**Tracked inspection robot with cameras and gas detector**

**Who and why**
- Fire and plant crews need to see and measure gas in a building before anyone enters.
- Two people carry it from a van and one drives it by remote control.

**Must do**
- Climb and descend stairs of 178 mm rise and 279 mm going.
- Stand on a 35° slope with the power off.
- Drive at 1.4 m/s or more on the level.
- Carry a further 5 kg of equipment on deck.
- Show an all-round zoom view, from 40° down to 50° up.
- Show a low view at the front, from 80° down to 80° up.
- Carry the crew's own gas detector (144 × 86 × 68 mm, 0.45 kg, no data output) and let the operator read its display.
- Stop and hold on command or when the signal is lost.

**Limits**
- Stowed: 750 × 550 × 450 mm (length, width, height).
- Mass ready to go, without the 5 kg: 24 kg.
- Ground clearance: 45 mm.
- Runs 8 hours at a mean 36 W, from a 25.2 V battery that suits our chargers.
- Outdoors, −10 to 45 °C, rain and hosing down.
- Survives 780 N upward on one wheel, and 520 N when snatched up by its top.
- Works with our present hand controller: 2.4 GHz control, 900 MHz video.
- Not for explosive atmospheres.

**Business**
- 20 a year, built to order.
- Build cost up to 12,000 euros each. One-off tooling up to 5,000 euros for the whole series.

**Who makes it**
- A small special-vehicle firm with a general metal and plastics workshop. Regular suppliers cover castings, mouldings, forgings, extrusions, rubber, printing, gears, coatings and electronics.

**Design reasoning**

**What the stairs and the van ask**

I size the drives for 27.5 kg, my parts estimate, plus 5 kg of payload: 32.5 × 9.81 = 319 N. Stair edges lie √(178² + 279²) = 331 mm apart, so the robot must bear on 662 mm to rest on two edges at all times.

**Decisions**

1. **Tracks with swinging arms.** At the 750 mm limit, tracks 183 mm high have a flat run of only 567 mm. Stretching that to 662 would cut their height to 88 mm, half a riser. Instead, two arms pivot on the rear axle. Trailing, with their tips lowered to belt level, they extend the bearing length to 486 + 320 = 806 mm. Stowed, they lie beside the tracks.

2. **Front wheels drive, rear wheels idle.** The arms need a through-shaft at the rear, and driving the wheels round it would need concentric drives. The rear wheels therefore idle on the 20 mm arm shaft. The front camera sits in a recess between two nose lobes, so the front wheels run on stub axles.

3. **Staggered track motors.** Each motor is 170 mm long. Even at the 550 mm width limit the hull would be about 318 mm inside, too narrow for two end to end. They lie side by side, 190 and 126 mm behind the front axle, each with its own chain.

4. **Bought belting, not a moulded track.** A track mould would use up the tooling money. Cleated belting with bonded teeth engages eleven pockets in each wheel. Sloped HDPE blocks, sawn from bar, keep it on the wheel. Axle and motor slide together, 3 mm back and 7 forward, so belt tensioning leaves the chain centres unchanged.

5. **Sheet hull.** Laser-cut 5052 aluminium, bent and TIG-welded, needs no pattern or mould. It is 256 mm wide with its floor 51 mm up. Side channels carry HDPE skids that back the belts on stair edges. The guide blocks slide on the lower skid's shoulders.

6. **Stub axles of 42CrMo4.** The 780 N wheel load acts 38 mm from the 15 mm root: 780 × 38 / 331 mm³ = 89 MPa, against a yield of 650 or more.

7. **Metal sleeves through the plastic.** HDPE creeps under a screw. Wheel, skid and arm screws clamp headed aluminium sleeves, and rail screws clamp plain ones.

8. **Deck rails and a cage.** Two slotted 25 mm rails carry the turret plate, cage and hood, and are to take the payload. A steel-tube cage guards the zoom camera and serves as the handle.

9. **The camera reads the detector.** With no data output, the detector lies face up under a windowed hood ahead of the turret. The zoom camera looks down on the display at about 19°. This saves a data link but foreshortens the picture.

**What each axis needs and gets**

- **Track on stairs:** 319 × (sin 32.5° + 0.2 cos 32.5°) / 2 = 113 N; at 85 mm that is 9.6 N m. The motor's 4.8 N m × 32/20, less chain loss, gives 7.4 rated. The driver allows 14.8 peak.
- **Track turning on the spot:** 0.8 × 319 × 486 / (4 × 352) = 88 N, or 7.5 N m. A hot motor's 7.4 falls just short, so this too needs the larger motors named below.
- **Track held at 35°:** 7.8 N m. The brake gives 0.5 × 15 × 1.6 = 12.
- **Arms:** 47 N m × 20/12, less losses, gives 75. That lifts the nose if the centre of mass is within 75/319 = 0.235 m of the rear axle, so the battery sits behind the middle. I estimate a need of 67 to 72.
- **Arm overload:** a friction limiter slips at 90 N m, which puts 54 on a gearbox rated 60. The chain then pulls 90/0.0304 = 2,960 N, so a fork holds the motor on one side of the sprocket and a bush for its hub on the other. The rotor brake could hold 0.3 × 250 × 20/12 = 125, so the limiter decides.
- **Pan:** a 1 kg camera 30 mm off axis on a 35° slope asks 0.17 N m; 1 is rated. The 3:1 gear uses three of the servo's 3.5 turns for a full circle.
- **Camera tilt:** the same camera asks 0.29 N m; 0.33 is rated.
- **Nose tilt:** 0.2 kg at 20 mm asks 0.04 N m, besides the friction of the O-rings; 0.33 is rated.

**Power, stopping and wiring**

- The pack holds 25.2 × 16 = 403 Wh. Drives at their limits draw 18 + 18 + 5.6 = 41.6 A, behind a 50 A fuse and a 70 A contactor.
- The remote's stop, a stop button on the tail, a lost signal or the master switch drops the contactor and a relay. The relay cuts the brake feed, so all three brakes fall in.
- Anyone beside the robot is without the remote, so the tail's button latches and itself breaks the 12 V feed of both coils. Turning it free starts nothing: the control board keeps both coils off until the remote's stop has been set and released.
- A diode returns braking current to the pack with the contactor open.
- The harness passes left of the battery. Loops in the leads let the deck lift before its plugs are pulled. A 12-way slip ring feeds the turret.

**How the pieces are made at 20 a year**

- Hull, deck, covers and trays: laser-cut 5052, bent where needed. Flat parts keep threads and slots simple.
- Hubs, housings, spacers and seal plates: turned 6061, with bearing seats cut in one chucking where possible.
- Arm shaft: ground 420 stainless. Arm hubs: turned 7075. Stub axles: turned 42CrMo4.
- Wheel discs, skids and arms: routed HDPE, with inside corners to suit the cutter.
- Turret shells, speaker pod and nose camera shell: sintered PA12, which needs no mould.
- Motor mount and zoom camera housing: milled 6061.
- Rails: sawn 6061 square tube, slotted. Pan gear: hobbed 6061. Trunnions: turned acetal.
- Cage: bent and welded S355 tube.
- Gaskets and windows: laser-cut foam, rubber and acrylic.
- Bought: motors, chains, limiter, belting, bearings, seals, servos, cameras, radios, drivers and battery.

**Assembly and service**

1. Press nuts and studs into the hull's sheets; weld and coat the hull, deck and cage.
2. Fit the nose camera and tail fittings.
3. Thread the arm shaft through limiter and encoder; add bearing housings and arm motor.
4. Fit track motors, axles, skids and wheels, with the skid screws tightened to 2 N m by torque wrench; close the chains.
5. Fit the arm hubs, lace the belts, screw on the blocks and tension.
6. Add side panels and arms.
7. Fit battery, electronics and radios; plug the battery in last.
8. Close the nose covers and deck; add rails, turret, cage, detector and hood.

The pack charges through a tail socket. Replacing it means opening the deck, after the hood and detector come off by hand.

**Check against the brief**

- Stowed size: met, 669 × 482 × 386 mm of 750 × 550 × 450.
- Mass: missed. The estimate is 27.5 kg against 24, still to be weighed. The strong drives, brakes and sealed motor plates cost weight. I ask the buyer whether two people may carry this and the larger motors; if not, the robot needs a new layout, as hull and wheels weigh only about 6 kg together by my estimate and can't lose the excess.
- Speed: met on paper. 175 / 60 s × 11 × 48.6 mm = 1.56 m/s, against 1.4.
- Stairs: missed with hot motors; torque suffices only while they are cool. A hot winding is held to 7.4 N m, and the robot then stops on the flight. The track motors, and the hot limit with them, must rise to 7.5 N m at 280 rpm: 7.5 × 7.4 / 4.8 = 11.6 N m at the wheel, a fifth over the need, to cover their own weight and the guessed friction. That weight also takes from the arms' reserve of 3 to 8 N m, so the nose lift must be worked out again, as must the motors' length across the hull and the drivers' currents. To be tested.
- 35° hold: met for brake torque, 12 N m against 7.8. The belt's grip, a friction of tan 35° = 0.70, is to be tested.
- Payload: counted in the track and arm sums. Turret plate, cage feet and hood cover most of the rail tops, and no mounting for it is in the model yet, a miss: one by the rails' side slots has to be worked out, then tested.
- Clearance: met, 51 mm under the hull and 50.5 under the stowed arms, against 45.
- Views: met in travel. The zoom camera pans a full circle and tilts 45° down to 60° up, where 40° and 50° are asked; the nose camera tilts 90° each way, where 80° is. The cage, deck and hood hide parts of the zoom view; how much is to be tested. Ahead, the detector and its hood block it from 14° down, and at the sides the tracks do from 31°, or from about 17° towards their front ends, a miss: I ask the buyer whether the nose camera may cover the front and the sides may stay hidden.
- Gas detector: it fits under the hood; reading it at that flat angle is to be tested.
- Run time: met at nominal capacity, 288 of 403 Wh; to be tested at −10 °C.
- Battery voltage and radio bands: met; working with the present chargers and hand controller is to be tested.
- Stop and hold: provided; to be tested.
- Explosive atmospheres: excluded by the brief, so switch, relays and drivers are ordinary ones.
- Weather and temperature: gaskets, O-rings and lip seals are fitted; to be tested.
- 780 N on a wheel: the front stub axle holds, at 89 MPa; the rear shaft, walls and wheels are to be tested.
- 520 N on the cage: to be tested. The crossbar stands over the rear feet, so the two rear screws take nearly all the pull, and the feet pry on them. As the cage is the handle, M5 screws tightened with a key hold its feet, not hand knobs.
- Build cost and tooling: not costed; both must be priced against the 12,000 and 5,000 euros before release. Bought belting, sheet, routed and printed parts serve both.

Weak spots, all still open:
- Lifting the nose leaves little torque in hand, 3 to 8 of 75 N m by estimate. The centre of mass has to be worked out with the larger track motors and checked on the scales; beyond 0.235 m the arms need a stronger drive.
- The track chains are unguarded and can catch fingers, a miss; each needs a fixed guard. Its shape and fixing have to be worked out: the wheel's bolt ends pass 2 mm from the chain, the wheel's windows let fingers through, and the motor and jack screws behind it must stay within reach.
- The camera passes the cage's crossbar with an estimated 4.5 mm to spare, to be measured on the first welded cage.
- Skid screws at 2.5 kN press 172 MPa on a channel that yields at 190, so a torque wrench sets them: 0.2 × 4 mm × 2.5 kN = 2 N m. That isn't enough: if the friction factor is 0.15, the same torque gives 3.3 kN and 230 MPa, so the sleeves need a wider foot.

Not yet in the model that follows:
- Needed before release: larger track motors, chain guards, wider feet on the skid sleeves, a payload mounting, a yellow field round the stop button, which is red on a red hull.
- Awaiting the buyer before release: mass, zoom view ahead and to the sides.

design.py (build123d, millimetres) builds the pieces and their assembly, and ends with product, the parts list, where each made piece names the folder of its shop programs. Its other words: bodies: what moves as one, the first standing still; joins: how the copies of a body hold; joints: a tree, each at 0 in the pose drawn; couples: gears, screws, belts and cables; cables: drawn only; order: each copy with the way it comes from, and how far; show: about six seconds of the product at work; carries: the load of its use; yearly: how many are made in a year; spec: the ratings, loads, sizes and flows of such a product; drives: what moves each axis; tools: tool points with their payload; tolerances: datums, sizes and fits that matter, by piece. Part 1 of 5:

FILE: design.py
"""Tracked inspection robot with rear flippers, a pan-tilt camera, a nose camera and a gas detector.

x points forward, y left, z up; the origin lies on the floor under the rear axle.
"""
import math

from build123d import *


RIGHT, LEFT = SIDES = (-1, 1)
UP = (Align.CENTER, Align.CENTER, Align.MIN)
DOWN = (Align.CENTER, Align.CENTER, Align.MAX)

# ---- Stock and standard sizes
PLATE, PLATE_R = 3, 4  # structural sheet and its inside bend radius
SKIN, SKIN_R = 2, 2  # cover sheet and its inside bend radius
PANE = 2
PRINT_WALL = 2.5
LEAD_IN = 0.5
PITCHES = {2.5: 0.45, 3: 0.5, 4: 0.7, 5: 0.8, 6: 1, 12: 1.75}
CLEAR = {2.2: 2.6, 2.5: 2.8, 2.9: 3.4, 3: 3.4, 4: 4.5, 5: 5.5, 6: 6.6, 12: 12.3, 16: 16.3}
COUNTERBORE = {4: 9, 5: 12}
SLEEVES, SLEEVE_HEAD_T = {4: (6, 8.5), 5: (8, 11.5)}, 1  # outside, head: compression limiters take a screw's preload off the polyethylene
PILOT = {2.2: 1.7, 2.9: 2.3, 3: 2.3}  # for screws that cut their own thread
CLINCH = {3: (4.2, 6.3, 1.5), 4: (5.4, 7.9, 2), 5: (6.4, 8.7, 2)}  # hole, body, height
WASHERS = {4: (4.3, 9, 0.8), 5: (5.3, 10, 1), 6: (6.4, 18, 1.6)}  # ISO 7089 and ISO 7093: bore, outside, thickness
BEARINGS = {6001: (12, 28, 8, 17.1), 6004: (20, 42, 12, 27), 6803: (17, 26, 5, 19.9), 6804: (20, 32, 7, 23.8),
            6902: (15, 28, 7, 19.2)}  # bore, outside, width, inner ring
SLIP_FIT = 0.02  # comes off a shaft that slides into its bearings
PRESS_FIT = 0.01  # M7: comes off the seat of an outer ring
GLANDS = {1.5: (2, 1.15), 2: (2.5, 1.55)}  # width and depth of a face groove, by the O-ring's cord

# ---- Tracks
AXLE_Z, TRACK_Y = 91.5, 176
CLEAT_PITCH, COG_TEETH, RUN_PITCHES = 48.6, 11, 10
WHEELBASE = RUN_PITCHES * CLEAT_PITCH
STATIONS = 2 * RUN_PITCHES + COG_TEETH
BELT_W, BELT_T, BELT_HOLE, BELT_SINK = 80, 4, 3.2, 6
CLEAT_W, CLEAT_H, CLEAT_TAPER, FIRST_CLEAT = 9, 4.5, 5, 12
FIRST_LUG = FIRST_CLEAT + CLEAT_PITCH / 2
LUG_W, LUG_H, LUG_ROOT, LUG_FLANK = 13, 7, 13, 20  # the belting's hard drive teeth, between the guide blocks
BLOCK_T, BLOCK_H, BLOCK_SLOPE, BLOCK_PILOT_L = 12, 16, 40, 10
BLOCK_IN, BLOCK_OUT, BLOCK_SCREWS = 7, 39, (20, 31)  # from the middle of the belt

# ---- Wheels
DISC_T, COG_R, DISC_R, DISC_BEVEL = 13, 83, 75.5, 9
WHEEL_IN, WHEEL_OUT = TRACK_Y - 1.5 * DISC_T, TRACK_Y + 1.5 * DISC_T
POCKET_W, POCKET_DEPTH, POCKET_FLANK, POCKET_R = 15, 9.5, 22, 3.5  # clears a tooth all the way in and out
WINDOWS, WINDOW_IN, WINDOW_OUT, WINDOW_CORNER, WINDOW_ANGLE = 3, 28, 52, 6, 85
RIM_BOLT_R, RIM_BOLTS, RIM_BOLT_SINK = 58.5, 6, 7
HUB_D, HUB_SCREW_R, HUB_SCREW_ANGLE, HUB_SCREW_SINK = 48, 20, 22.5, 4
HUB_FACE = WHEEL_OUT - DISC_T
RIM_GRIP, HUB_GRIP = 3 * DISC_T - RIM_BOLT_SINK, DISC_T - HUB_SCREW_SINK
DISC_EYE = 26
AXLE_D, AXLE_IN, AXLE_OUT, AXLE_THREAD = 12, 101, 215, 22
AXLE_FLANGE_D, AXLE_FLANGE_T, AXLE_ROOT_D, AXLE_ROOT_R = 30, 4, 15, 1.5
AXLE_SHANK_D, AXLE_FLATS_L = 16, 2.5  # two flats ride in the wall's slot and hold the axle against its nut
AXLE_PLATE_D, SEAL_PLATE_D, AXLE_PLATE_T = 52, 54, 6  # inside and outside the hull wall
WALL_O_RING, AXLE_O_RING, MOUNT_O_RING = (44, 2), (AXLE_SHANK_D, 1.5), (12, 1.5)  # bore, cord
AXLE_BACK, AXLE_FORTH = 3, 7  # axle and motor travel alike, to lace and to tighten the belt
SPACER_L, AXLE_SPACER_D, COLLAR_D, COLLAR_T = 14.5, 16, 26, 10

# ---- Hull
HULL_Y, FLOOR_Z, TOP_Z = 128, 51, 158
INNER_Y, INNER_Z = HULL_Y - PLATE, FLOOR_Z + PLATE
NOSE_X, CHIN, BROW_Z, SLOPE = 524, 18, 112, 40
TAIL_X = -78  # the tail repeats the nose's facets
LIP = 18  # belly and top frame are butt-welded this far up each slope and ground flush
SLOPE_L = (TOP_Z - BROW_Z) / math.sin(math.radians(SLOPE))
RECESS_Y, RECESS_X = 34, 415
HATCH_Y, HATCH_REAR, HATCH_FRONT, FRAME_RIM = 107, -2, 448, 15
LOBE_Y = (HULL_Y + RECESS_Y) / 2
NOSE_COVER, NOSE_SCREWS, NOSE_HATCH = (67, 92), (54, 78), (36, 60)
NOSE_HATCH_UP = 5
GASKET_T, GASKET_GAP, SHIM_D = 1.5, 1, 6  # foam, squeezed down to a shim or to the head of a rivet nut round each screw
RUBBER_T, RUBBER_GAP = 1, 0.8  # flat rubber gaskets, free and squeezed
FRAME_NUT_D, FRAME_NUT_HEAD, FRAME_NUT_L = 5, 7, 14.5
DRAIN_D = 5
BULKHEAD_X, BULKHEAD_TABS, TAB_L = (131, 256), (-60, 60), 24
CHANNEL_X, CHANNEL_Y, CHANNEL_H = 173, 200, 93
CHANNEL_L, CHANNEL_ROOT_L = 180, 130
PANEL_L, PANEL_T, PANEL_SCREWS = 186, 1.5, [(x, z) for x in (-70, 0, 70) for z in (-35, 35)] + [(-82, 0), (82, 0)]
SKID_SCREWS, SKID_GRIP, SKID_REAR, SKID_NOSE, SKID_RAMP = (-45, 45), HUB_GRIP, -95, 8, 3  # the ramps rise 1 in 3
SKID_SLEEVE, SKID_COUNTERBORE = (7.5, 9.5), 10  # outside, head: the sleeve stands on the channel round the clinch nut's hole
LOWER_SKID = (125, 33, 60)  # reach ahead of the channel's middle, height, width
SKID_SHOULDER, SKID_KEEL_W, SKID_POCKET, SKID_POCKET_R = 26, 26, (72, 46, 19), 11  # the guide blocks ride on the shoulders
UPPER_SKID = (85, 23, DISC_T)

# ---- Deck
DECK_Z = TOP_Z + GASKET_GAP
DECK_TOP = DECK_Z + PLATE
DECK_REAR, DECK_FRONT, NOTCH_X, NOTCH_R = -21, 469, 422, 22
RAIL_SCREWS, DECK_SCREW_Y = (116, 246, 366), 119  # a deck screw stands beside each rail screw
DECK_SCREWS = [(x, s * y) for s in SIDES for x, y in ((-10, 40), *((x, DECK_SCREW_Y) for x in (-10, 53, *RAIL_SCREWS, 455)), (455, 45), (407, 20))]
COWL_REAR, COWL_FRONT, COWL_H, COWL_Y = 2, 74, 39, 108
SPEAKER_AT, POD_R, POD_H, POD_SCREW_R = (428, 68), 23, 14, 17.5
SPEAKER_R, SPEAKER_RIM, SPEAKER_SEAT = 14, 1.2, 4.2  # the speaker hangs cone down under the pod's closed roof
POD_MOUTH, POD_WEEP, POD_MOUTH_ANGLE = (20, 2.5), (4, 1), 115  # width, height: sound and water leave at the pod's foot
POD_DUCT_D, POD_DUCT_R, POD_DUCT_Z = 3, 5, 8  # takes the speaker's cores round its rim
SPEAKER_SOCKET_D, SPEAKER_SOCKET_PITCH, SPEAKER_SOCKET_AT = 5, 0.5, (SPEAKER_AT[0] - POD_SCREW_R, SPEAKER_AT[1])  # M5 x 0.5
SPEAKER_OUTLET = (8, 7)  # of the angled plug: its reach, and its depth under the deck
SOCKET_D, SOCKET_AT, BREATHER_AT, VIDEO_ANTENNA_AT = 16, (246, 68), (190, -30), (56, 0)
FITTING_D, FITTING_UP = 12, 42  # M12 x 1 fittings and their place up the tail slope
SWITCH_Y, CHARGE_Y, ANTENNA_Y = 0, 58, 100
STOP_Y, STOP_DEPTH = -40, 25  # the button stays clear of the torque limiter

# ---- Rails, cage, hood and detector
RAIL, RAIL_WALL, RAIL_Y, RAIL_REAR, RAIL_FRONT = 25, 3, 99.5, 75, 450
RISER_W, RISER_H, RISER_REAR, RISER_FRONT = 20, 16, 78, 402
RISER_SLEEVE, RISER_HOLE = (5.3, 12, RISER_H), 13.5  # the rail screws clamp metal only, and the riser is free to grow round them
DECK_NUT_L, DECK_NUT_CAP, DECK_NUT_THREAD = 10, 7.5, 6.5  # closed ends keep the deck tight
RAIL_TOP = DECK_TOP + RISER_H + RAIL
RAIL_SLOT, RAIL_SLOTS = (45, 11), [114 + 74 * k for k in range(5)]
RAIL_ACCESS, SPARE_HOLE = 9.5, 422
RIVET_NUT_HOLE, RIVET_NUT_HEAD, RIVET_NUT_SINK = 7, 8.1, 0.6
TUBE_D, TUBE_WALL, TUBE_BEND_R = 14, 1.5, 24
CAGE_REAR, CAGE_FRONT, CAGE_Y, CAGE_Z = 73, 245, 97.5, 379
REAR_CORNER, FRONT_CORNER = 29, 34  # the crossbar sits on the rear corner, clear of the camera at every pan and tilt
COPE_D, COPE_DEPTH = 16, 3.5
FOOT_HEEL, FOOT_TOE, FOOT_HOLE = 9, 34, 24
EQUIPMENT_REAR, EQUIPMENT_FRONT, EQUIPMENT_KNOB = 76, 235, 222
HOOD_REAR, HOOD_FRONT, HOOD_Y, HOOD_Z, HOOD_WINDOW = 254, 438, 85, 239, (140, 78)
HOOD_X = (HOOD_REAR + HOOD_FRONT) / 2
HOOD_FOOT, HOOD_KNOBS = 124, (HOOD_X - 50, HOOD_X + 50)
KNOBS = [(CAGE_REAR + FOOT_HOLE, 2 * PLATE), (EQUIPMENT_KNOB, PLATE), (CAGE_FRONT + FOOT_HOLE, PLATE), *((x, SKIN) for x in HOOD_KNOBS)]  # x, grip; the first and third take the cage's screws
DETECTOR, DETECTOR_X, BOOT_WALL, INLET_Z = (144, 86, 68), 344, 4, 21
DETECTOR_Z = HOOD_Z - SKIN - DETECTOR[2]
DETECTOR_PAD, DETECTOR_CUSHION = (110, 72, 10), (80, 72, 20)

# ---- Drives
TRACK_DRIVE = dict(body=[(52, 65), (52, 80), (46, 25)], boss=24, pcd=44, shaft=(12, 32), key=(4, 18, 1.5))  # gearbox, motor, brake; the key's size, length and rise
FLIPPER_DRIVE = dict(body=[(63, 90), (60, 40), (40, 16)], boss=40, pcd=52, shaft=(14, 40), key=(5, 32, 2))
MOTOR_PLATE, MOTOR_PLATE_T, MOTOR_EYE = (66, 48), 8, 20
MOTOR_SEAL, MOTOR_SEAT = (TRACK_DRIVE["shaft"][0], TRACK_DRIVE["boss"], 4), 7.2  # one bore of this depth takes the lip seal and centres the gearbox
FACE_O_RING, SCREW_O_RING, SCREW_GLAND = (28, 1.5), (5, 1), (7.5, 0.75)  # on the gearbox's face, round its boss and round each screw
TRACK_MOTOR_Y = INNER_Y - RUBBER_GAP - MOTOR_PLATE_T
CHAIN_04C = dict(pitch=6.35, roller=3.3, inside=3.18, over=7.9, plate=6, tooth=2.8, tip=1.15, rows=[0])
CHAIN_06B = dict(pitch=9.525, roller=6.35, inside=5.72, over=23.8, plate=8.2, tooth=5.2, tip=1.55, rows=[-5.12, 5.12])  # ISO 606, duplex
TRACK_TEETH, TRACK_LINKS = (32, 20), {RIGHT: 86, LEFT: 66}
FLIPPER_TEETH, FLIPPER_LINKS = (20, 12), 34
FRONT_HUB_Y = HULL_Y + 17
TRACK_CHAIN_Y = FRONT_HUB_Y - CHAIN_04C["tooth"] / 2
SPROCKET_PILOT = 32
FLIPPER_CHAIN_Y, FLIPPER_MOTOR_Y = 99, 75  # the connecting link's clip passes on either side
MOUNT_REAR, MOUNT_THROAT, MOUNT_FRONT, MOUNT_H = -32, 25, 41, 65  # a fork that bears the flipper motor's sprocket on both sides
MOUNT_T, MOUNT_CHEEK, MOUNT_ACCESS, MOUNT_PILOT = INNER_Y - FLIPPER_MOTOR_Y, 5, 10, FLIPPER_DRIVE["boss"]
MOUNT_SCREWS, MOUNT_THREAD, MOUNT_TRAVEL = [(x, s * 23.2) for x in (-3, 32) for s in SIDES], 14, 2.5
MOUNT_BUSH = (25, 28, 10)  # bore, outside, length
TRACK_SPROCKET_HUB, FLIPPER_SPROCKET_HUB = (20, 0, 11, 6.5), (MOUNT_BUSH[0] - 0.04, -19, 25.5, -15)  # diameter, both ends, place of the set screw
JACK_LUG, JACK_LUG_X, JACK_LUG_SCREWS, JACK_OUT, JACK_L = (8, 30, 11), 448, [(0, -10), (0, 10)], 5, 25  # the screw is threaded to its head

# ---- Flippers
FLIPPER_DROOP = 2.4
FLIPPER_Y, FLIPPER_T, FLIPPER_EDGE = 222, 19, 4
FLIPPER_L, FLIPPER_ROOT_R, FLIPPER_TIP_R = 327, 41, 26
FLIPPER_HOLES = [(76, 48), (150, 41), (218, 35), (279, 29), (327, 24)]
FLIPPER_SCREW_R, FLIPPER_SCREWS, FLIPPER_SCREW_SINK = 23, 6, 8
ARM_GRIP = FLIPPER_T - FLIPPER_SCREW_SINK
SHAFT_D, SHAFT_L, SHAFT_SPACER_D = 20, 450, 23.5
END_WASHER, END_THREAD, END_FLOAT = (6.4, 30, 1.5), 16, 0.2  # a screw and washer in each end of the shaft keep hub and wheel on
SHIELD_D, SHIELD_T, SHIELD_GAP = 48, 1.5, 0.8  # keeps the track's grit off the shaft's bearings
FLIPPER_HUB_Y = HUB_FACE + SPACER_L
FLIPPER_HUB_D, FLIPPER_BOSS_D, FLIPPER_BOSS_L = 60, 36, 15
KEY, KEY_DEPTH, KEYWAY_TOP = 6, 3.5, 12.8  # DIN 6885 on a shaft of 20
HUB_KEY_L, LIMITER_KEY_L = 22, 50
HUB_KEY_Y, LIMITER_KEY_Y = (FLIPPER_HUB_Y + FLIPPER_Y) / 2, FLIPPER_CHAIN_Y - 22
HOUSING_FLANGE, HOUSING_SPIGOT, HOUSING_BOSS = (68, 6), (44, 8), (50, 14)  # diameter, length
HOUSING_SCREW_R, SEAL_D, SEAL_W = 29.5, 35, 7
ENCODER_EARS, STANDOFF_L = (-36, 36), 15

# ---- Supply and electronics
BATTERY_AT, BATTERY_L, BATTERY_W, BATTERY_H = (sum(BULKHEAD_X) / 2, -19), 118, 148, 66  # the pack at its largest
BATTERY_PAD, BATTERY_GAP = 3, 2  # under and over the pack, free and squeezed
BATTERY_BAY_L = BULKHEAD_X[1] - BULKHEAD_X[0] - PLATE  # its side pads leave the pack 1 of play
STRAP_WINDOW, BATTERY_PLUG, BATTERY_PLUG_AT = (36, 100), (16, 44, 20), (49, 49)
POST_L = BATTERY_H + 2 * BATTERY_GAP
TRAY_X, TRAY_Z, TRAY_L, TRAY_W = 329, INNER_Z + POST_L, 132, 208
TRAY_TOP = TRAY_Z + PLATE
BATTERY_POSTS = [(x, y) for x in (-30, 30) for y in (-78, 78)]
TRAY_POSTS = [(s * x, -s * 96) for s in SIDES for x in (10, 57)]
TRACK_DRIVER, TRACK_DRIVER_AT = (80, 65), (22, -57)
FLIPPER_DRIVER, FLIPPER_DRIVER_AT = (56, 36), (10, -4)
DRIVER_BASE, DRIVER_INSET, DRIVER_STRIP_H = 3, 4, 14
MODULE, MODULE_EARS, MODULE_EAR_T = (28, 42, 18), (-25, 25), 3
REGULATOR_AT, FUSE_BOX_AT, CONTACTOR_AT, CONTACTOR_H = (46, 48), (-46, -12), (-50, -70), 26
DIODE, DIODE_EARS, DIODE_AT = (14, 14, 18), (-11, 11), (-27, -86)
BLADE_FUSE, FUSE_BLADE, FUSE_BLADES = (3.8, 11, 9), (0.8, 2.8, 7.5), [(0, -4), (0, 4)]  # ISO 8820-3, type F
FLIPPER_FUSE_AT, CONTROL_FUSE_AT, FUSE_JAW = (9, -6), (-9, 10), 0.75  # the blades spread the jaws of their contacts
BOARD_T, CONTROL_BOARD, CONTROL_BOARD_AT, BOARD_INSET, BOARD_HOLE, BOARD_STANDOFF = 1.6, (84, 72), (-18, 54), 4.5, 3.4, 10
BOARD_PLUGS = {"supply": (-23, -28), "audio": (-37, -21), "video": (-37, -11), "receiver": (-37, 10), "turret": (-10, 31), "nose camera": (37, 20), "nose servo": (37, 7), "stop button": (-37, 20),
               "regulator": (36, -12), "contactor": (3, -31), "track driver": (13.5, -31), "flipper driver": (26.5, -31)}
RADIO_TRAY_X, RADIO_X, RADIOS_Y = (12, 68), 53, (-58, 0, 58)
RADIO_TRAY_SCREWS = [(x, y) for x in (18, 30) for y in (-96, 96)]

# ---- Servos and trunnions
SERVO_L, SERVO_W, SERVO_UP, SERVO_DOWN, SERVO_MID = 35, 15, 8, 21, -9.5
SERVO_EARS, SERVO_EAR_T, SERVO_HOLES = 49, 2.5, (SERVO_MID - 21.3, SERVO_MID + 21.3)
SERVO_COLLAR, SPLINE_D, SPLINE_ROOT, SPLINE_TEETH, SPLINE_TOP = 9.6, 5.9, 5.3, 25, 13.4  # the standard 25T servo spline
SERVO_REACH = SERVO_COLLAR + 0.4  # from the ears to what sits on the spline
TRUNNION_D, TRUNNION_L, TRUNNION_HEAD, TRUNNION_SCREWS = 17, 7.8, (19.5, 3), (-6.1, 6.1)
TRUNNION_TOP = TRUNNION_L + TRUNNION_HEAD[1]
SERVO_HUB_PILOT = (7.5, 1.5)

# ---- Turret
PAN_X, TILT_Z = 149, 311
BASE_Z, BASE, BASE_H, BASE_NOTCH, BASE_SCREWS = RAIL_TOP + PLATE, 136, 21, 18, 118
BASE_ROOM_R, BASE_BOSS_H = 60, 7
LEAD_Y, LEAD_Z, LEAD_D, BUSH_HOLE = 20, 6, 5, 8
GEAR_MODULE, GEAR_TEETH, PINION_TEETH, BACKLASH = 1, 69, 23, 0.1
GEAR_T, PINION_T, GEAR_BORE, GEAR_SCREW_R = 6, 7.5, 36, 24
GEAR_CENTRES = GEAR_MODULE * (GEAR_TEETH + PINION_TEETH) / 2
PINION_ANGLE = math.degrees(math.acos(-SERVO_MID / GEAR_CENTRES))
PAN_SERVO_Y = GEAR_CENTRES * math.sin(math.radians(PINION_ANGLE))
SPINDLE_FLANGE, SPINDLE_SEAT, SPINDLE_L, SLIP_RING_D = (60, 5), 7, 23, 12.5
TABLE_R, TABLE_T, TABLE_HUB_D, TABLE_H = 69, 5, 32, 13
TABLE_WINDOW, TABLE_WINDOW_R = (37, 17), 3.5  # for the pan servo
SPINDLE_Z = BASE_Z + BASE_BOSS_H
YOKE_Z = SPINDLE_Z + SPINDLE_SEAT + TABLE_H
YOKE_L, YOKE_Y, YOKE_H, YOKE_SCREWS, YOKE_GRIP = 72, 64, 31, (56, 48), 5
YOKE_PEGS, YOKE_PEG_D, YOKE_PEG_L = [(-31, 0), (31, 0)], 4, 3  # centre the yoke on the turntable
STIRRUP_Z, ROTOR_D, ROTOR_FLATS, ROTOR_PLAY = 5, 5, 3.4, 0.4
SCOOP_R = 62.5  # room for the tilting camera
SCOOP_DRAIN_D, SCOOP_DRAIN_SINK, SCOOP_DRAIN_X = 4, 1, -6  # rain leaves the scoop's floor through the yoke's back
CHEEK_W, CHEEK_IN, CHEEK_OVER = 42, 30.5, 19
CUP_D, CUP_LIP, CUP_FLANGE = 29, 1.2, (32, 1.5)  # carries a tilt bearing in the printed cheek
CUP_L = CUP_LIP + BEARINGS[6803][2]
COVER_T, COVER_DROP, COVER_SINK = 18, 73, 2.4
COVER_BROW, COVER_STEP, COVER_FOOT_T = (9, 14), (-48, -57), 9  # its top slopes outward, and a bevel leads down to its thin foot
COVER_TOP_SCREWS, COVER_FOOT_SCREWS = ([(s * x, y) for s in SIDES] for x, y in ((15.5, 5), (11, -66)))
COVER_SCREWS = COVER_TOP_SCREWS + COVER_FOOT_SCREWS

# ---- Cameras
CAMERA_W, CAMERA_H, CAMERA_CORNER, CAMERA_REAR, CAMERA_FRONT = 58, 60, 8, -49, 45
CAMERA_ROOM, CAMERA_ROOM_R = (48, 52, 12), 5.5
CAMERA_SEAM_X, CAMERA_SEAM_W, CAMERA_LINE_Z, CAMERA_LINE_W, CAMERA_RELIEF = 38, 0.8, 8, 1, 0.4
CAMERA_PANEL, CAMERA_PANEL_R, CAMERA_PANEL_AT, CAMERA_LINES = (24, 24), 2.5, (23, -7), [(-46, -10), (10, 36)]  # a sunk panel and a line on each flank
CAMERA_SCREWS, ZOOM_SCREWS, CABLE_HOLE = (42, 43), (-15, 15), 5
BEZEL_T, BACK_T, LENS_RING = 6, 4, (49, 43, 4)
LAMP_REAR, LAMP_W, LAMP_TOP, LAMP_Z, LAMP_HOOD_SCREWS = -21, 42, 39.5, 32.5, [(-5, 0), (4, -16), (4, 16)]
LAMP_LEAD_X, LAMP_ROOM_W = 24, 27
COOLER_W, COOLER_T, COOLER_LEG, COOLER_BRIDGE = 26, 2 * (LAMP_Z - CAMERA_H / 2), 6.5, 4
THERMAL_PAD, THERMAL_GAP = 1, 0.8  # free and squeezed
LAMP_BOARD, LAMP_SCREWS, LAMP_HOLE, LAMP_SINK, LED_PITCH = (41, 10), [(-17.5, 0), (17.5, 0)], 2.4, 4, 4.6
NOSE_AXIS, NOSE_TILT = (457, 0, 122), 55
NOSE_STANDOFF_L = 12
NOSE_SERVO_Y = RECESS_Y + NOSE_STANDOFF_L + PLATE + SERVO_EAR_T
NOSE_HALF = NOSE_SERVO_Y - SERVO_REACH - TRUNNION_TOP
NOSE_REAR, NOSE_FRONT, NOSE_LOW, NOSE_HIGH, NOSE_LAMP_Z = -16, 18, -22, 33, 26
BARREL_R, BARREL_END, NOSE_PANE_R, NOSE_PANE_SINK = 19, 32, 15, 3
NOSE_BACK_SCREWS = [(y, z) for y in (-27, 27) for z in (-16, 27)]
BOARD_CAMERA_X, BOARD_CAMERA_SCREWS = 7, 28
BUSH_D, BUSH_L, BUSH_FLANGE, BUSH_GLAND = 21, 4, (24, 1), (18.6, 1.2)  # the gland takes an O-ring 17 x 1
TRUNNION_ACCESS, SCREW_ACCESS = 20, 8  # plugged holes in the side plates, in line with the nose camera's screws


# ================================================================ Places and outlines that pieces share

def polar(radius, angle):
    return radius * math.cos(math.radians(angle)), radius * math.sin(math.radians(angle))


def ring_of(radius, count, start=0):
    return [polar(radius, start + k * 360 / count) for k in range(count)]


def corners(length, width):
    return [(x * length / 2, y * width / 2) for x in SIDES for y in SIDES]


def shifted(points, x, y=0):
    return [(x + u, y + v) for u, v in points]


def outward(side, x, y, z=AXLE_Z):
    """A place on one side of the robot, with its z pointing outward and its y up."""
    return Location(Plane((x, side * y, z), x_dir=(-side, 0, 0), z_dir=(0, side, 0)))


def outline(points, plane=Plane.XY, radius=0):
    """A closed outline through the points, with rounded corners if a radius is given."""
    with BuildSketch(plane) as sketch:
        with BuildLine():
            Polyline(*points, close=True)
        make_face()
        if radius:
            fillet(sketch.vertices(), radius)
    return sketch.sketch


def half_section(points):
    """The (radius, height) outline of a round piece."""
    return outline(points, Plane.XZ)


def turned(points):
    with BuildPart() as part:
        revolve(half_section(points), Axis.Z)
    return part.part


def octagon(width, height, corner):
    w, h = width / 2, height / 2
    return [(w, corner - h), (w, h - corner), (w - corner, h), (corner - w, h), (-w, h - corner), (-w, corner - h), (corner - w, -h), (w - corner, -h)]


def bent_section(line, thickness, radius, plane):
    """The section of a bent sheet: the line is one face, and the metal lies to its left."""
    points = [Vector(p) for p in line]
    ways = [(b - a).normalized() for a, b in zip(points, points[1:])]
    pairs = list(zip(ways[:1] + ways, ways + ways[-1:]))
    other = [p + (a + b).rotate(Axis.Z, 90) * (thickness / (1 + a.dot(b))) for p, (a, b) in zip(points, pairs)]
    with BuildSketch(plane) as sketch:
        with BuildLine():
            Polyline(*points, *reversed(other), close=True)
        make_face()
        for p, q, (a, b) in list(zip(points, other, pairs))[1:-1]:
            inside, outside = (q, p) if a.cross(b).Z > 0 else (p, q)
            fillet(sketch.vertices().sort_by_distance(inside)[0], radius)
            fillet(sketch.vertices().sort_by_distance(outside)[0], radius + thickness)
    return sketch.sketch


def pierce(points, diameter):
    """Round holes in the sketch that is being drawn."""
    with Locations(*points):
        Circle(diameter / 2, mode=Mode.SUBTRACT)


def drill(face, points, diameter, depth):
    """Holes into a face (a plane or a place) of the piece that is being built."""
    with Locations(face), Locations(*points):
        Cylinder(diameter / 2, depth, align=DOWN, mode=Mode.SUBTRACT)


def countersink(face, points, diameter):
    with Locations(face), Locations(*points):
        Cone(0, diameter / 2, diameter / 2, align=DOWN, mode=Mode.SUBTRACT)


def gland_d(o_ring):
    """The outside of an O-ring's groove."""
    return o_ring[0] + 2 * GLANDS[o_ring[1]][0]


def face_groove(face, o_ring):
    """Sinks an O-ring's groove into a face of the piece that is being built."""
    with BuildSketch(face) as groove:
        Circle(gland_d(o_ring) / 2)
        pierce(CENTRE, o_ring[0])
    extrude(groove.sketch, -GLANDS[o_ring[1]][1], mode=Mode.SUBTRACT)


def level(z):
    return Plane.XY.offset(z)


FLIP = Rot(180, 0, 0)
UNDERSIDE = Plane((0, 0, 0), x_dir=(1, 0, 0), z_dir=(0, 0, -1))
CENTRE = [(0, 0)]
SINK_M3 = 6.72  # ISO 10642


def slope_point(end, up):
    """The (x, z) of a point so far up the nose slope (end 1) or the tail slope (end -1)."""
    run, rise = polar(up, SLOPE)
    return (NOSE_X if end > 0 else TAIL_X) - end * run, BROW_Z + rise


def on_slope(end, up, y):
    x, z = slope_point(end, up)
    return Pos(x, y, z) * Rot(0, end * SLOPE, 0)


KEEL = [(TAIL_X, BROW_Z), (TAIL_X, FLOOR_Z + CHIN), (TAIL_X + CHIN, FLOOR_Z), (NOSE_X - CHIN, FLOOR_Z), (NOSE_X, FLOOR_Z + CHIN), (NOSE_X, BROW_Z)]
HULL_PROFILE = [*KEEL, slope_point(1, SLOPE_L), slope_point(-1, SLOPE_L)]
BELLY_LINE = [slope_point(-1, LIP), *KEEL, slope_point(1, LIP)]
FRAME_LINE = [slope_point(1, LIP), slope_point(1, SLOPE_L), slope_point(-1, SLOPE_L), slope_point(-1, LIP)]
CHANNEL_LINE = [(0, -CHANNEL_H / 2), (CHANNEL_Y - HULL_Y, -CHANNEL_H / 2), (CHANNEL_Y - HULL_Y, CHANNEL_H / 2), (0, CHANNEL_H / 2)]
COWL_TOE = SKIN / math.sqrt(2)
COWL_LINE = [(COWL_FRONT, 0), (COWL_FRONT, COWL_H), (COWL_REAR + COWL_H, COWL_H), (COWL_REAR + COWL_TOE, COWL_TOE)]
HOOD_H, HOOD_EDGE = HOOD_Z - RAIL_TOP, RAIL_Y + RAIL / 2
HOOD_LINE = [(HOOD_EDGE, SKIN), (HOOD_Y, SKIN), (HOOD_Y, HOOD_H), (-HOOD_Y, HOOD_H), (-HOOD_Y, SKIN), (-HOOD_EDGE, SKIN)]
NOSE_COVERS = [on_slope(1, SLOPE_L / 2, s * LOBE_Y) for s in SIDES]
DRAIN = Pos(TAIL_X + CHIN / 2, 0, FLOOR_Z + CHIN / 2) * Rot(0, -135, 0)
LOWER_NOSE_SCREWS = [p for p in corners(*NOSE_SCREWS) if p[0] > 0]
UPPER_NOSE_SCREWS = [p for p in corners(*NOSE_SCREWS) if p[0] < 0]
HUB_SCREWS = ring_of(HUB_SCREW_R, 4, HUB_SCREW_ANGLE)
RIM_SCREWS = ring_of(RIM_BOLT_R, RIM_BOLTS, WINDOW_ANGLE)
TRACK_MOTOR_SCREWS, FLIPPER_MOTOR_SCREWS = (ring_of(drive["pcd"] / 2, 4, 45) for drive in (TRACK_DRIVE, FLIPPER_DRIVE))
HOUSING_SCREWS = ring_of(HOUSING_SCREW_R, 4, 45)
ARM_SCREWS = ring_of(FLIPPER_SCREW_R, FLIPPER_SCREWS)
FLIPPER_HUB_SCREWS = ring_of(FLIPPER_SCREW_R, FLIPPER_SCREWS, 30)
GEAR_SCREWS = ring_of(GEAR_SCREW_R, 3)
POD_SCREWS = ring_of(POD_SCREW_R, 2, 45)
POSTS = shifted(BATTERY_POSTS, *BATTERY_AT) + shifted(TRAY_POSTS, TRAY_X)


def driver_holes(size):
    return corners(size[0] - 2 * DRIVER_INSET, size[1] - 2 * DRIVER_INSET)


MODULE_HOLES = [(0, y) for y in MODULE_EARS]
BOARD_HOLES = corners(CONTROL_BOARD[0] - 2 * BOARD_INSET, CONTROL_BOARD[1] - 2 * BOARD_INSET)
TRAY_TAPPED = (shifted(driver_holes(TRACK_DRIVER), *TRACK_DRIVER_AT) + shifted(driver_holes(FLIPPER_DRIVER), *FLIPPER_DRIVER_AT)
               + [p for at in (REGULATOR_AT, FUSE_BOX_AT, CONTACTOR_AT) for p in shifted(MODULE_HOLES, *at)] + shifted([(0, y) for y in DIODE_EARS], *DIODE_AT))
RADIO_TAPPED = [p for y in RADIOS_Y for p in shifted(MODULE_HOLES, RADIO_X, y)]


def belt_place(along):
    """A place on the belt's inner face, so far on from the top of its first wheel: z points out of the loop, y across it."""
    half = WHEELBASE + COG_TEETH * CLEAT_PITCH / 2
    lap, rest = divmod(along, half)
    wrap = max(rest - WHEELBASE, 0) / CLEAT_PITCH * 360 / COG_TEETH
    return Rot(0, 0, 180 * lap) * Pos(min(rest, WHEELBASE) - WHEELBASE / 2, 0) * Rot(0, 0, -wrap) * Pos(0, COG_R) * Rot(-90, 0, 0)


CLEATS = [belt_place(FIRST_CLEAT + k * CLEAT_PITCH) for k in range(STATIONS)]
LUGS = [belt_place(FIRST_LUG + k * CLEAT_PITCH) for k in range(STATIONS)]
BELT_SCREWS = [lug * Pos(0, s * y, BELT_T) for lug in LUGS for s in SIDES for y in BLOCK_SCREWS]
POCKET_ANGLE = 90 - FIRST_LUG / CLEAT_PITCH * 360 / COG_TEETH


def pitch_radius(chain, teeth):
    return chain["pitch"] / 2 / math.sin(math.pi / teeth)


def chain_centres(chain, teeth, links):
    """The distance between two sprockets at which a chain of so many links is taut."""
    step, lean = pitch_radius(chain, teeth[0]) - pitch_radius(chain, teeth[1]), 0
    for _ in range(20):
        centres = (links - sum(teeth) / 2 - (teeth[0] - teeth[1]) * lean / math.pi) * chain["pitch"] / 2 / math.cos(lean)
        lean = math.asin(step / centres)
    return centres


def chain_pins(chain, teeth, links):
    """The pins of a chain round a large sprocket at the origin and a small one on +x."""
    centres, (large, small) = chain_centres(chain, teeth, links), (pitch_radius(chain, n) for n in teeth)
    lean = math.degrees(math.asin((large - small) / centres))
    wrap, run = teeth[0] * (90 + lean) / 360, polar(centres, lean)[0] / chain["pitch"]
    upper = []
    for k in range(links // 2 + 1):
        if k < wrap:
            upper.append(Vector(polar(large, 180 - k * 360 / teeth[0])))
        elif k < wrap + run:
            upper.append(Vector(polar(large, 90 - lean)) + Vector(polar((k - wrap) * chain["pitch"], -lean)))
        else:
            upper.append(Vector(centres, 0) + Vector(polar(small, (links / 2 - k) * 360 / teeth[1])))
    return upper + [Vector(p.X, -p.Y) for p in upper[-2:0:-1]]


MOTOR_X = {s: WHEELBASE - chain_centres(CHAIN_04C, TRACK_TEETH, TRACK_LINKS[s]) for s in SIDES}
FLIPPER_MOTOR_X = chain_centres(CHAIN_06B, FLIPPER_TEETH, FLIPPER_LINKS)


def spline_points(play=0):
    """The servo spline, with a tooth on +x."""
    step = 360 / SPLINE_TEETH
    return [polar((d - play) / 2, step * (k + half)) for k in range(SPLINE_TEETH) for d, half in ((SPLINE_D, 0), (SPLINE_ROOT, 0.5))]


def gear_outline(teeth):
    """An involute spur gear of 20 degrees, with a tooth on +x."""
    pitch_r, pressure = GEAR_MODULE * teeth / 2, math.radians(20)
    base, root, tip = pitch_r * math.cos(pressure), pitch_r - 1.25 * GEAR_MODULE, pitch_r + GEAR_MODULE
    start = max(base, root)
    radii = (start, (start + tip) / 2, tip)

    def half_angle(r):
        roll = math.acos(base / r)
        return math.degrees((math.pi * GEAR_MODULE / 2 - BACKLASH) / 2 / pitch_r + math.tan(pressure) - pressure - math.tan(roll) + roll)

    with BuildSketch() as sketch:
        with BuildLine():
            for k in range(teeth):
                middle, foot = k * 360 / teeth, half_angle(start)
                for s in SIDES:
                    ThreePointArc(*[polar(r, middle + s * half_angle(r)) for r in radii])
                    if start > root:
                        Line(polar(root, middle + s * foot), polar(start, middle + s * foot))
                ThreePointArc(*[polar(tip, middle + s * half_angle(tip)) for s in (-1, 0, 1)])
                ThreePointArc(*[polar(root, middle + a) for a in (foot, 180 / teeth, 360 / teeth - foot)])
        make_face()
    return sketch.sketch


# ================================================================ Hull and deck

def make_belly():
    with BuildPart() as belly:
        extrude(bent_section(BELLY_LINE, PLATE, PLATE_R, Plane.XZ), INNER_Y, both=True)
        with BuildSketch():
            with Locations((NOSE_X, 0)):
                Rectangle(2 * (NOSE_X - RECESS_X), 2 * (RECESS_Y + PLATE))
            with Locations(*[(x, y) for x in BULKHEAD_X for y in BULKHEAD_TABS]):
                Rectangle(PLATE + 0.2, TAB_L + 0.2)  # slots for the bulkheads' tabs
        extrude(amount=TOP_Z, mode=Mode.SUBTRACT)
        drill(level(INNER_Z), POSTS, 4, PLATE)  # clinch studs
        for cover in NOSE_COVERS:
            drill(cover, LOWER_NOSE_SCREWS, 3, PLATE)
        drill(DRAIN, CENTRE, DRAIN_D, PLATE)
    return belly.part


def hatch_outline():
    """The opening under the deck, forked round the nose recess."""
    with BuildSketch() as hatch:
        with Locations(((HATCH_REAR + HATCH_FRONT) / 2, 0)):
            Rectangle(HATCH_FRONT - HATCH_REAR, 2 * HATCH_Y)
        with Locations((NOSE_X, 0)):
            Rectangle(2 * (NOSE_X - RECESS_X + FRAME_RIM), 2 * (RECESS_Y + PLATE + FRAME_RIM), mode=Mode.SUBTRACT)
        with Locations(*[(RADIO_TRAY_X[0] + 12, s * HATCH_Y) for s in SIDES]):
            Rectangle(24, 34, mode=Mode.SUBTRACT)  # tabs for the radio tray
        fillet(hatch.vertices(), 4)
    return hatch.sketch


def make_top_frame():
    with BuildPart() as frame:
        extrude(bent_section(FRAME_LINE, PLATE, PLATE_R, Plane.XZ), INNER_Y, both=True)
        with BuildSketch():
            add(hatch_outline())
            with Locations((NOSE_X, 0)):
                Rectangle(2 * (NOSE_X - RECESS_X), 2 * (RECESS_Y + PLATE))
        extrude(amount=TOP_Z, mode=Mode.SUBTRACT)
        drill(level(TOP_Z), DECK_SCREWS, FRAME_NUT_D, PLATE)
        drill(level(TOP_Z), RADIO_TRAY_SCREWS, CLINCH[3][0], PLATE)
        with BuildSketch(*NOSE_COVERS), Locations((-NOSE_HATCH_UP, 0)):
            RectangleRounded(*NOSE_HATCH, 6)  # a ratchet reaches the axle nut through here
        extrude(amount=-PLATE, mode=Mode.SUBTRACT)
        for cover in NOSE_COVERS:
            drill(cover, UPPER_NOSE_SCREWS, 3, PLATE)
        drill(on_slope(-1, FITTING_UP, 0), [(0, y) for y in (SWITCH_Y, CHARGE_Y, ANTENNA_Y)], CLEAR[FITTING_D], PLATE)
        drill(on_slope(-1, FITTING_UP, STOP_Y), CENTRE, CLEAR[SOCKET_D], PLATE)
    return frame.part


NOSE_PIVOT, NOSE_POSTS = (NOSE_AXIS[0], NOSE_AXIS[2]), [(SERVO_HOLES[0], -14), (SERVO_HOLES[0], 14), (-16, 14)]
NOSE_STANDOFFS = shifted(NOSE_POSTS, *NOSE_PIVOT)


def side_plate_outline(side):
    travel, middle = AXLE_BACK + AXLE_FORTH, (AXLE_FORTH - AXLE_BACK) / 2
    with BuildSketch() as plate:
        add(outline(HULL_PROFILE, radius=PLATE_R + PLATE))
        with Locations((0, AXLE_Z)):
            pierce(CENTRE, HOUSING_SPIGOT[0] + 0.3)
            pierce(HOUSING_SCREWS, CLINCH[4][0])
            pierce(shifted(JACK_LUG_SCREWS, JACK_LUG_X), CLINCH[4][0])
            if side == LEFT:
                pierce([(x, 0) for x in ENCODER_EARS], CLINCH[3][0])
        with Locations((WHEELBASE + middle, AXLE_Z)):  # the axle slides to tension the belt
            RectangleRounded(travel + CLEAR[AXLE_SHANK_D], CLEAR[AXLE_D], 2.5, mode=Mode.SUBTRACT)
        with Locations((MOTOR_X[side] + middle, AXLE_Z)):  # the motor follows it all the way, and tensions the chain
            SlotCenterToCenter(travel, TRACK_DRIVE["shaft"][0] + 4, mode=Mode.SUBTRACT)
            with Locations(*TRACK_MOTOR_SCREWS):
                SlotCenterToCenter(travel, CLEAR[5], mode=Mode.SUBTRACT)
        pierce([NOSE_PIVOT], TRUNNION_ACCESS)
        if side == RIGHT:
            pierce(NOSE_STANDOFFS, SCREW_ACCESS)
            with Locations(*shifted(MOUNT_SCREWS, FLIPPER_MOTOR_X + MOUNT_TRAVEL / 2, AXLE_Z)):  # the flipper motor's mount slides as its chain wears
                SlotCenterToCenter(MOUNT_TRAVEL, CLEAR[6], mode=Mode.SUBTRACT)
    return plate.sketch


def make_right_side_plate():
    with BuildPart() as plate:
        extrude(side_plate_outline(RIGHT), PLATE)
    return plate.part


def make_left_side_plate():
    with BuildPart() as plate:
        extrude(side_plate_outline(LEFT), PLATE)
    return plate.part


def recess_cheek_outline():
    with BuildSketch() as cheek:
        add(outline(HULL_PROFILE, radius=PLATE_R + PLATE))
        with Locations((NOSE_X, 0)):
            Rectangle(2 * (NOSE_X - RECESS_X), 4 * TOP_Z, mode=Mode.INTERSECT)
        pierce([NOSE_PIVOT], BUSH_D)
    return cheek.sketch


def make_left_recess_cheek():
    with BuildPart() as cheek:
        extrude(recess_cheek_outline(), PLATE)
    return cheek.part


def make_right_recess_cheek():
    with BuildPart() as cheek:
        extrude(recess_cheek_outline(), PLATE)
        drill(level(PLATE), NOSE_STANDOFFS, CLINCH[3][0], PLATE)
    return cheek.part


def make_nose_servo_plate():
    with BuildPart() as plate:
        with BuildSketch():
            with Locations((SERVO_MID, 0)):
                RectangleRounded(SERVO_EARS + 4, 39, 4)
                Rectangle(SERVO_L + 0.6, SERVO_W + 0.6, mode=Mode.SUBTRACT)
            pierce([(x, 0) for x in SERVO_HOLES], 3)
            pierce(NOSE_POSTS, CLEAR[3])
        extrude(amount=PLATE)
    return plate.part


def make_recess_back():
    with BuildPart() as back:
        Box(2 * RECESS_Y, TOP_Z - FLOOR_Z, PLATE, align=(Align.CENTER, Align.MIN, Align.MIN))
    return back.part


def make_bulkhead():
    height = TOP_Z - PLATE - INNER_Z
    with BuildPart() as bulkhead:
        with BuildSketch():
            Rectangle(2 * INNER_Y, height, align=(Align.CENTER, Align.MIN))
            with Locations(*[(y, 0) for y in BULKHEAD_TABS]):
                Rectangle(TAB_L, 2 * PLATE)
            with Locations((0, height)):  # the harness passes over the middle
                RectangleRounded(2 * HATCH_Y + 8, 2 * (height - POST_L), 10, mode=Mode.SUBTRACT)
            with Locations((0, POST_L / 2)), GridLocations(76, 0, 3, 1):
                RectangleRounded(60, 42, 12, mode=Mode.SUBTRACT)
        extrude(amount=PLATE)
    return bulkhead.part


CHANNEL_PLANE = Plane((0, 0, 0), x_dir=(0, 0, 1), z_dir=(-1, 0, 0))


def make_skid_channel():
    reach = CHANNEL_Y - HULL_Y
    taper = [(CHANNEL_ROOT_L / 2, 0), (CHANNEL_L / 2, reach - 16), (CHANNEL_L / 2, reach)]
    with BuildPart() as channel:
        extrude(bent_section(CHANNEL_LINE, PLATE, PLATE_R, CHANNEL_PLANE), CHANNEL_L / 2, both=True)
        extrude(outline(taper + [(-x, z) for x, z in reversed(taper)], Plane.XZ), CHANNEL_H, both=True, mode=Mode.INTERSECT)
        with BuildSketch(level(reach)):
            RectangleRounded(144, 52, 10)
            with Locations(*shifted(MOUNT_SCREWS, FLIPPER_MOTOR_X - CHANNEL_X, AXLE_Z - FLOOR_Z - CHANNEL_H / 2)):
                RectangleRounded(14, 12, 1.5)  # a straight driver reaches the flipper motor's mount
        extrude(amount=-PLATE, mode=Mode.SUBTRACT)
        drill(level(reach), PANEL_SCREWS, 3, PLATE)
        drill(Plane.XZ.offset(CHANNEL_H / 2), [(x, TRACK_Y - HULL_Y) for x in SKID_SCREWS], CLINCH[4][0], CHANNEL_H)
    return channel.part


def make_side_panel():
    with BuildPart() as panel:
        with BuildSketch():
            RectangleRounded(PANEL_L, CHANNEL_H, 8)
            pierce(PANEL_SCREWS, CLEAR[3])
        extrude(amount=PANEL_T)
    return panel.part


def nose_cover_outline():
    with BuildSketch() as cover:
        RectangleRounded(*NOSE_COVER, 3)
        pierce(corners(*NOSE_SCREWS), CLEAR[3] + 0.4)
    return cover.sketch


def make_nose_cover():
    with BuildPart() as cover:
        extrude(nose_cover_outline(), SKIN)
    return cover.part


def make_nose_gasket():
    with BuildPart() as gasket:
        with BuildSketch():
            add(nose_cover_outline())
            pierce(corners(*NOSE_SCREWS), SHIM_D + 0.3)
            with Locations((-NOSE_HATCH_UP, 0)):
                RectangleRounded(*NOSE_HATCH, 6, mode=Mode.SUBTRACT)
        extrude(amount=GASKET_T)
    return gasket.part

def deck_outline():
    with BuildSketch() as deck:
        with Locations(((DECK_REAR + DECK_FRONT) / 2, 0)):
            RectangleRounded(DECK_FRONT - DECK_REAR, 2 * HULL_Y, 3)
        with Locations((NOSE_X, 0)):
            RectangleRounded(2 * (NOSE_X - NOTCH_X), 2 * RECESS_Y, NOTCH_R, mode=Mode.SUBTRACT)
        pierce(DECK_SCREWS, CLEAR[3])
    return deck.sketch


RISER_BOLTS = [(x, s * RAIL_Y) for s in SIDES for x in RAIL_SCREWS]


def make_deck():
    with BuildPart() as deck:
        with BuildSketch():
            add(deck_outline())
            with Locations((sum(RADIO_TRAY_X) / 2, 0)):  # the radios stand up into the cowl
                RectangleRounded(RADIO_TRAY_X[1] - RADIO_TRAY_X[0] + 4, 2 * (COWL_Y - 4), 4, mode=Mode.SUBTRACT)
            pierce(RISER_BOLTS, CLINCH[5][0])
            pierce([SOCKET_AT], CLEAR[SOCKET_D])
            pierce([BREATHER_AT], CLEAR[FITTING_D])
            pierce([SPEAKER_SOCKET_AT], SPEAKER_SOCKET_D)
            pierce(shifted(POD_SCREWS, *SPEAKER_AT), CLEAR[2.9])
        extrude(amount=PLATE)
        countersink(level(PLATE), DECK_SCREWS, SINK_M3)
    return deck.part


def make_deck_gasket():
    with BuildPart() as gasket:
        with BuildSketch():
            add(deck_outline())
            add(hatch_outline(), mode=Mode.SUBTRACT)
            pierce(DECK_SCREWS, FRAME_NUT_HEAD + 0.3)
            with Locations((RADIO_X, 0)):
                RectangleRounded(2 * (RADIO_X - HATCH_REAR), 2 * HATCH_Y, 4, mode=Mode.SUBTRACT)
        extrude(amount=GASKET_T)
    return gasket.part


def make_cowl():
    with BuildPart() as cowl:
        extrude(bent_section(COWL_LINE, SKIN, SKIN_R, Plane.XZ), COWL_Y - SKIN, both=True)
        drill(level(COWL_H), [VIDEO_ANTENNA_AT], CLEAR[FITTING_D], SKIN)
    return cowl.part


def make_cowl_end():
    with BuildPart() as end:
        with BuildSketch() as flat:
            add(outline([*COWL_LINE[:-1], (COWL_REAR, 0)]))
            fillet(flat.vertices().group_by(Axis.Y)[-1], SKIN_R + SKIN)
        extrude(amount=SKIN)
    return end.part


def make_speaker_pod():
    bore, ledge, roof = SPEAKER_R + 0.2, SPEAKER_R - 1.2, POD_H - PRINT_WALL
    with BuildPart() as pod:
        revolve(half_section([(bore, 0), (POD_R, 0), (POD_R, 2), (POD_R - 1.5, 3), (POD_R - 4, 9), (POD_R - 6, 9.5), (POD_R - 6, POD_H - 1), (POD_R - 7, POD_H),
                              (0, POD_H), (0, roof), (ledge, roof), (ledge, SPEAKER_SEAT), (bore, SPEAKER_SEAT)]), Axis.Z)
        for angle, opening in ((POD_MOUTH_ANGLE, POD_MOUTH), (POD_MOUTH_ANGLE + 180, POD_WEEP)):
            with PolarLocations(POD_R, 1, angle):
                Box(2 * POD_R, *opening, align=UP, mode=Mode.SUBTRACT)
        with BuildLine(Plane.XZ) as duct:
            FilletPolyline((-POD_SCREW_R, 0), (-POD_SCREW_R, POD_DUCT_Z), (0, POD_DUCT_Z), radius=POD_DUCT_R)
        with BuildSketch(), Locations((-POD_SCREW_R, 0)):
            Circle(POD_DUCT_D / 2)
        sweep(path=duct.line, mode=Mode.SUBTRACT)
        drill(level(6.5), POD_SCREWS, PILOT[2.9], 6.5)
    return pod.part


def make_pod_gasket():  # hugs the pod's screws
    with BuildPart() as gasket:
        with BuildSketch():
            Circle(POD_R)
            pierce(POD_SCREWS, PILOT[2.9])
            pierce([(-POD_SCREW_R, 0)], POD_DUCT_D)
        extrude(amount=RUBBER_T)
    return gasket.part


# ================================================================ Inside the hull

MOUNT_GLAND = (MOUNT_O_RING[0] + 2 * MOUNT_O_RING[1], GLANDS[MOUNT_O_RING[1]][1])  # an O-ring lies round each of the wall's slots


def make_flipper_motor_mount():
    with BuildPart() as mount:
        with Locations(((MOUNT_REAR + MOUNT_FRONT) / 2, 0)):
            Box(MOUNT_FRONT - MOUNT_REAR, MOUNT_H, MOUNT_T, align=UP)
        with Locations(((MOUNT_REAR + MOUNT_THROAT) / 2, 0, MOUNT_CHEEK)):
            Box(MOUNT_THROAT - MOUNT_REAR, MOUNT_H, MOUNT_T - MOUNT_CHEEK - MOUNT_BUSH[2], align=UP, mode=Mode.SUBTRACT)
        drill(level(MOUNT_CHEEK), CENTRE, MOUNT_PILOT, MOUNT_CHEEK)
        drill(level(MOUNT_CHEEK), FLIPPER_MOTOR_SCREWS, CLEAR[5], MOUNT_CHEEK)
        drill(level(MOUNT_T), CENTRE, *MOUNT_BUSH[1:])
        drill(level(MOUNT_T), FLIPPER_MOTOR_SCREWS, MOUNT_ACCESS, MOUNT_BUSH[2])
        drill(level(MOUNT_T), MOUNT_SCREWS, 6, MOUNT_THREAD)
        drill(level(MOUNT_T), MOUNT_SCREWS, *MOUNT_GLAND)
    return mount.part


def make_battery_clamp():
    with BuildPart() as clamp:
        with BuildSketch():
            RectangleRounded(76, BATTERY_W + 24, 6)
            RectangleRounded(*STRAP_WINDOW, 10, mode=Mode.SUBTRACT)
            pierce(BATTERY_POSTS, CLEAR[4])
        extrude(amount=PLATE)
    return clamp.part


def battery_pad(thickness):
    with BuildPart() as pad:
        with BuildSketch():
            RectangleRounded(BATTERY_H - 2, BATTERY_W - 4, 4)
            RectangleRounded(*STRAP_WINDOW, 10, mode=Mode.SUBTRACT)
        extrude(amount=thickness)
    return pad.part


def make_battery_pad():
    return battery_pad(BATTERY_PAD)


def make_battery_side_pad():
    return battery_pad(GASKET_T)


def make_electronics_tray():
    with BuildPart() as tray:
        with BuildSketch():
            RectangleRounded(TRAY_L, TRAY_W, 6)
            pierce(TRAY_POSTS, CLEAR[4])
            pierce(TRAY_TAPPED, 3)
            with Locations(CONTROL_BOARD_AT):
                pierce(BOARD_HOLES, CLINCH[3][0])
                RectangleRounded(60, 48, 10, mode=Mode.SUBTRACT)
        extrude(amount=PLATE)
    return tray.part


def make_radio_tray():
    with BuildPart() as tray:
        with BuildSketch():
            with Locations((sum(RADIO_TRAY_X) / 2, 0)):
                RectangleRounded(RADIO_TRAY_X[1] - RADIO_TRAY_X[0], 2 * (COWL_Y - 6), 4)
            with Locations((RADIO_TRAY_X[0], 0)):  # the radios' cables drop through here
                RectangleRounded(48, 170, 8, mode=Mode.SUBTRACT)
            pierce(RADIO_TRAY_SCREWS, CLEAR[3])
            pierce(RADIO_TAPPED, 3)
        extrude(amount=PLATE)
    return tray.part


# ================================================================ Tracks and wheels

def tooth_outline(width, flank, depth, over):
    """A tooth, or its pocket, that hangs from y = 0 and runs on a little over it."""
    lean = math.tan(math.radians(flank))
    side = [(width / 2 - depth * lean, -depth), (width / 2 + over * lean, over)]
    return side + [(-x, y) for x, y in reversed(side)]
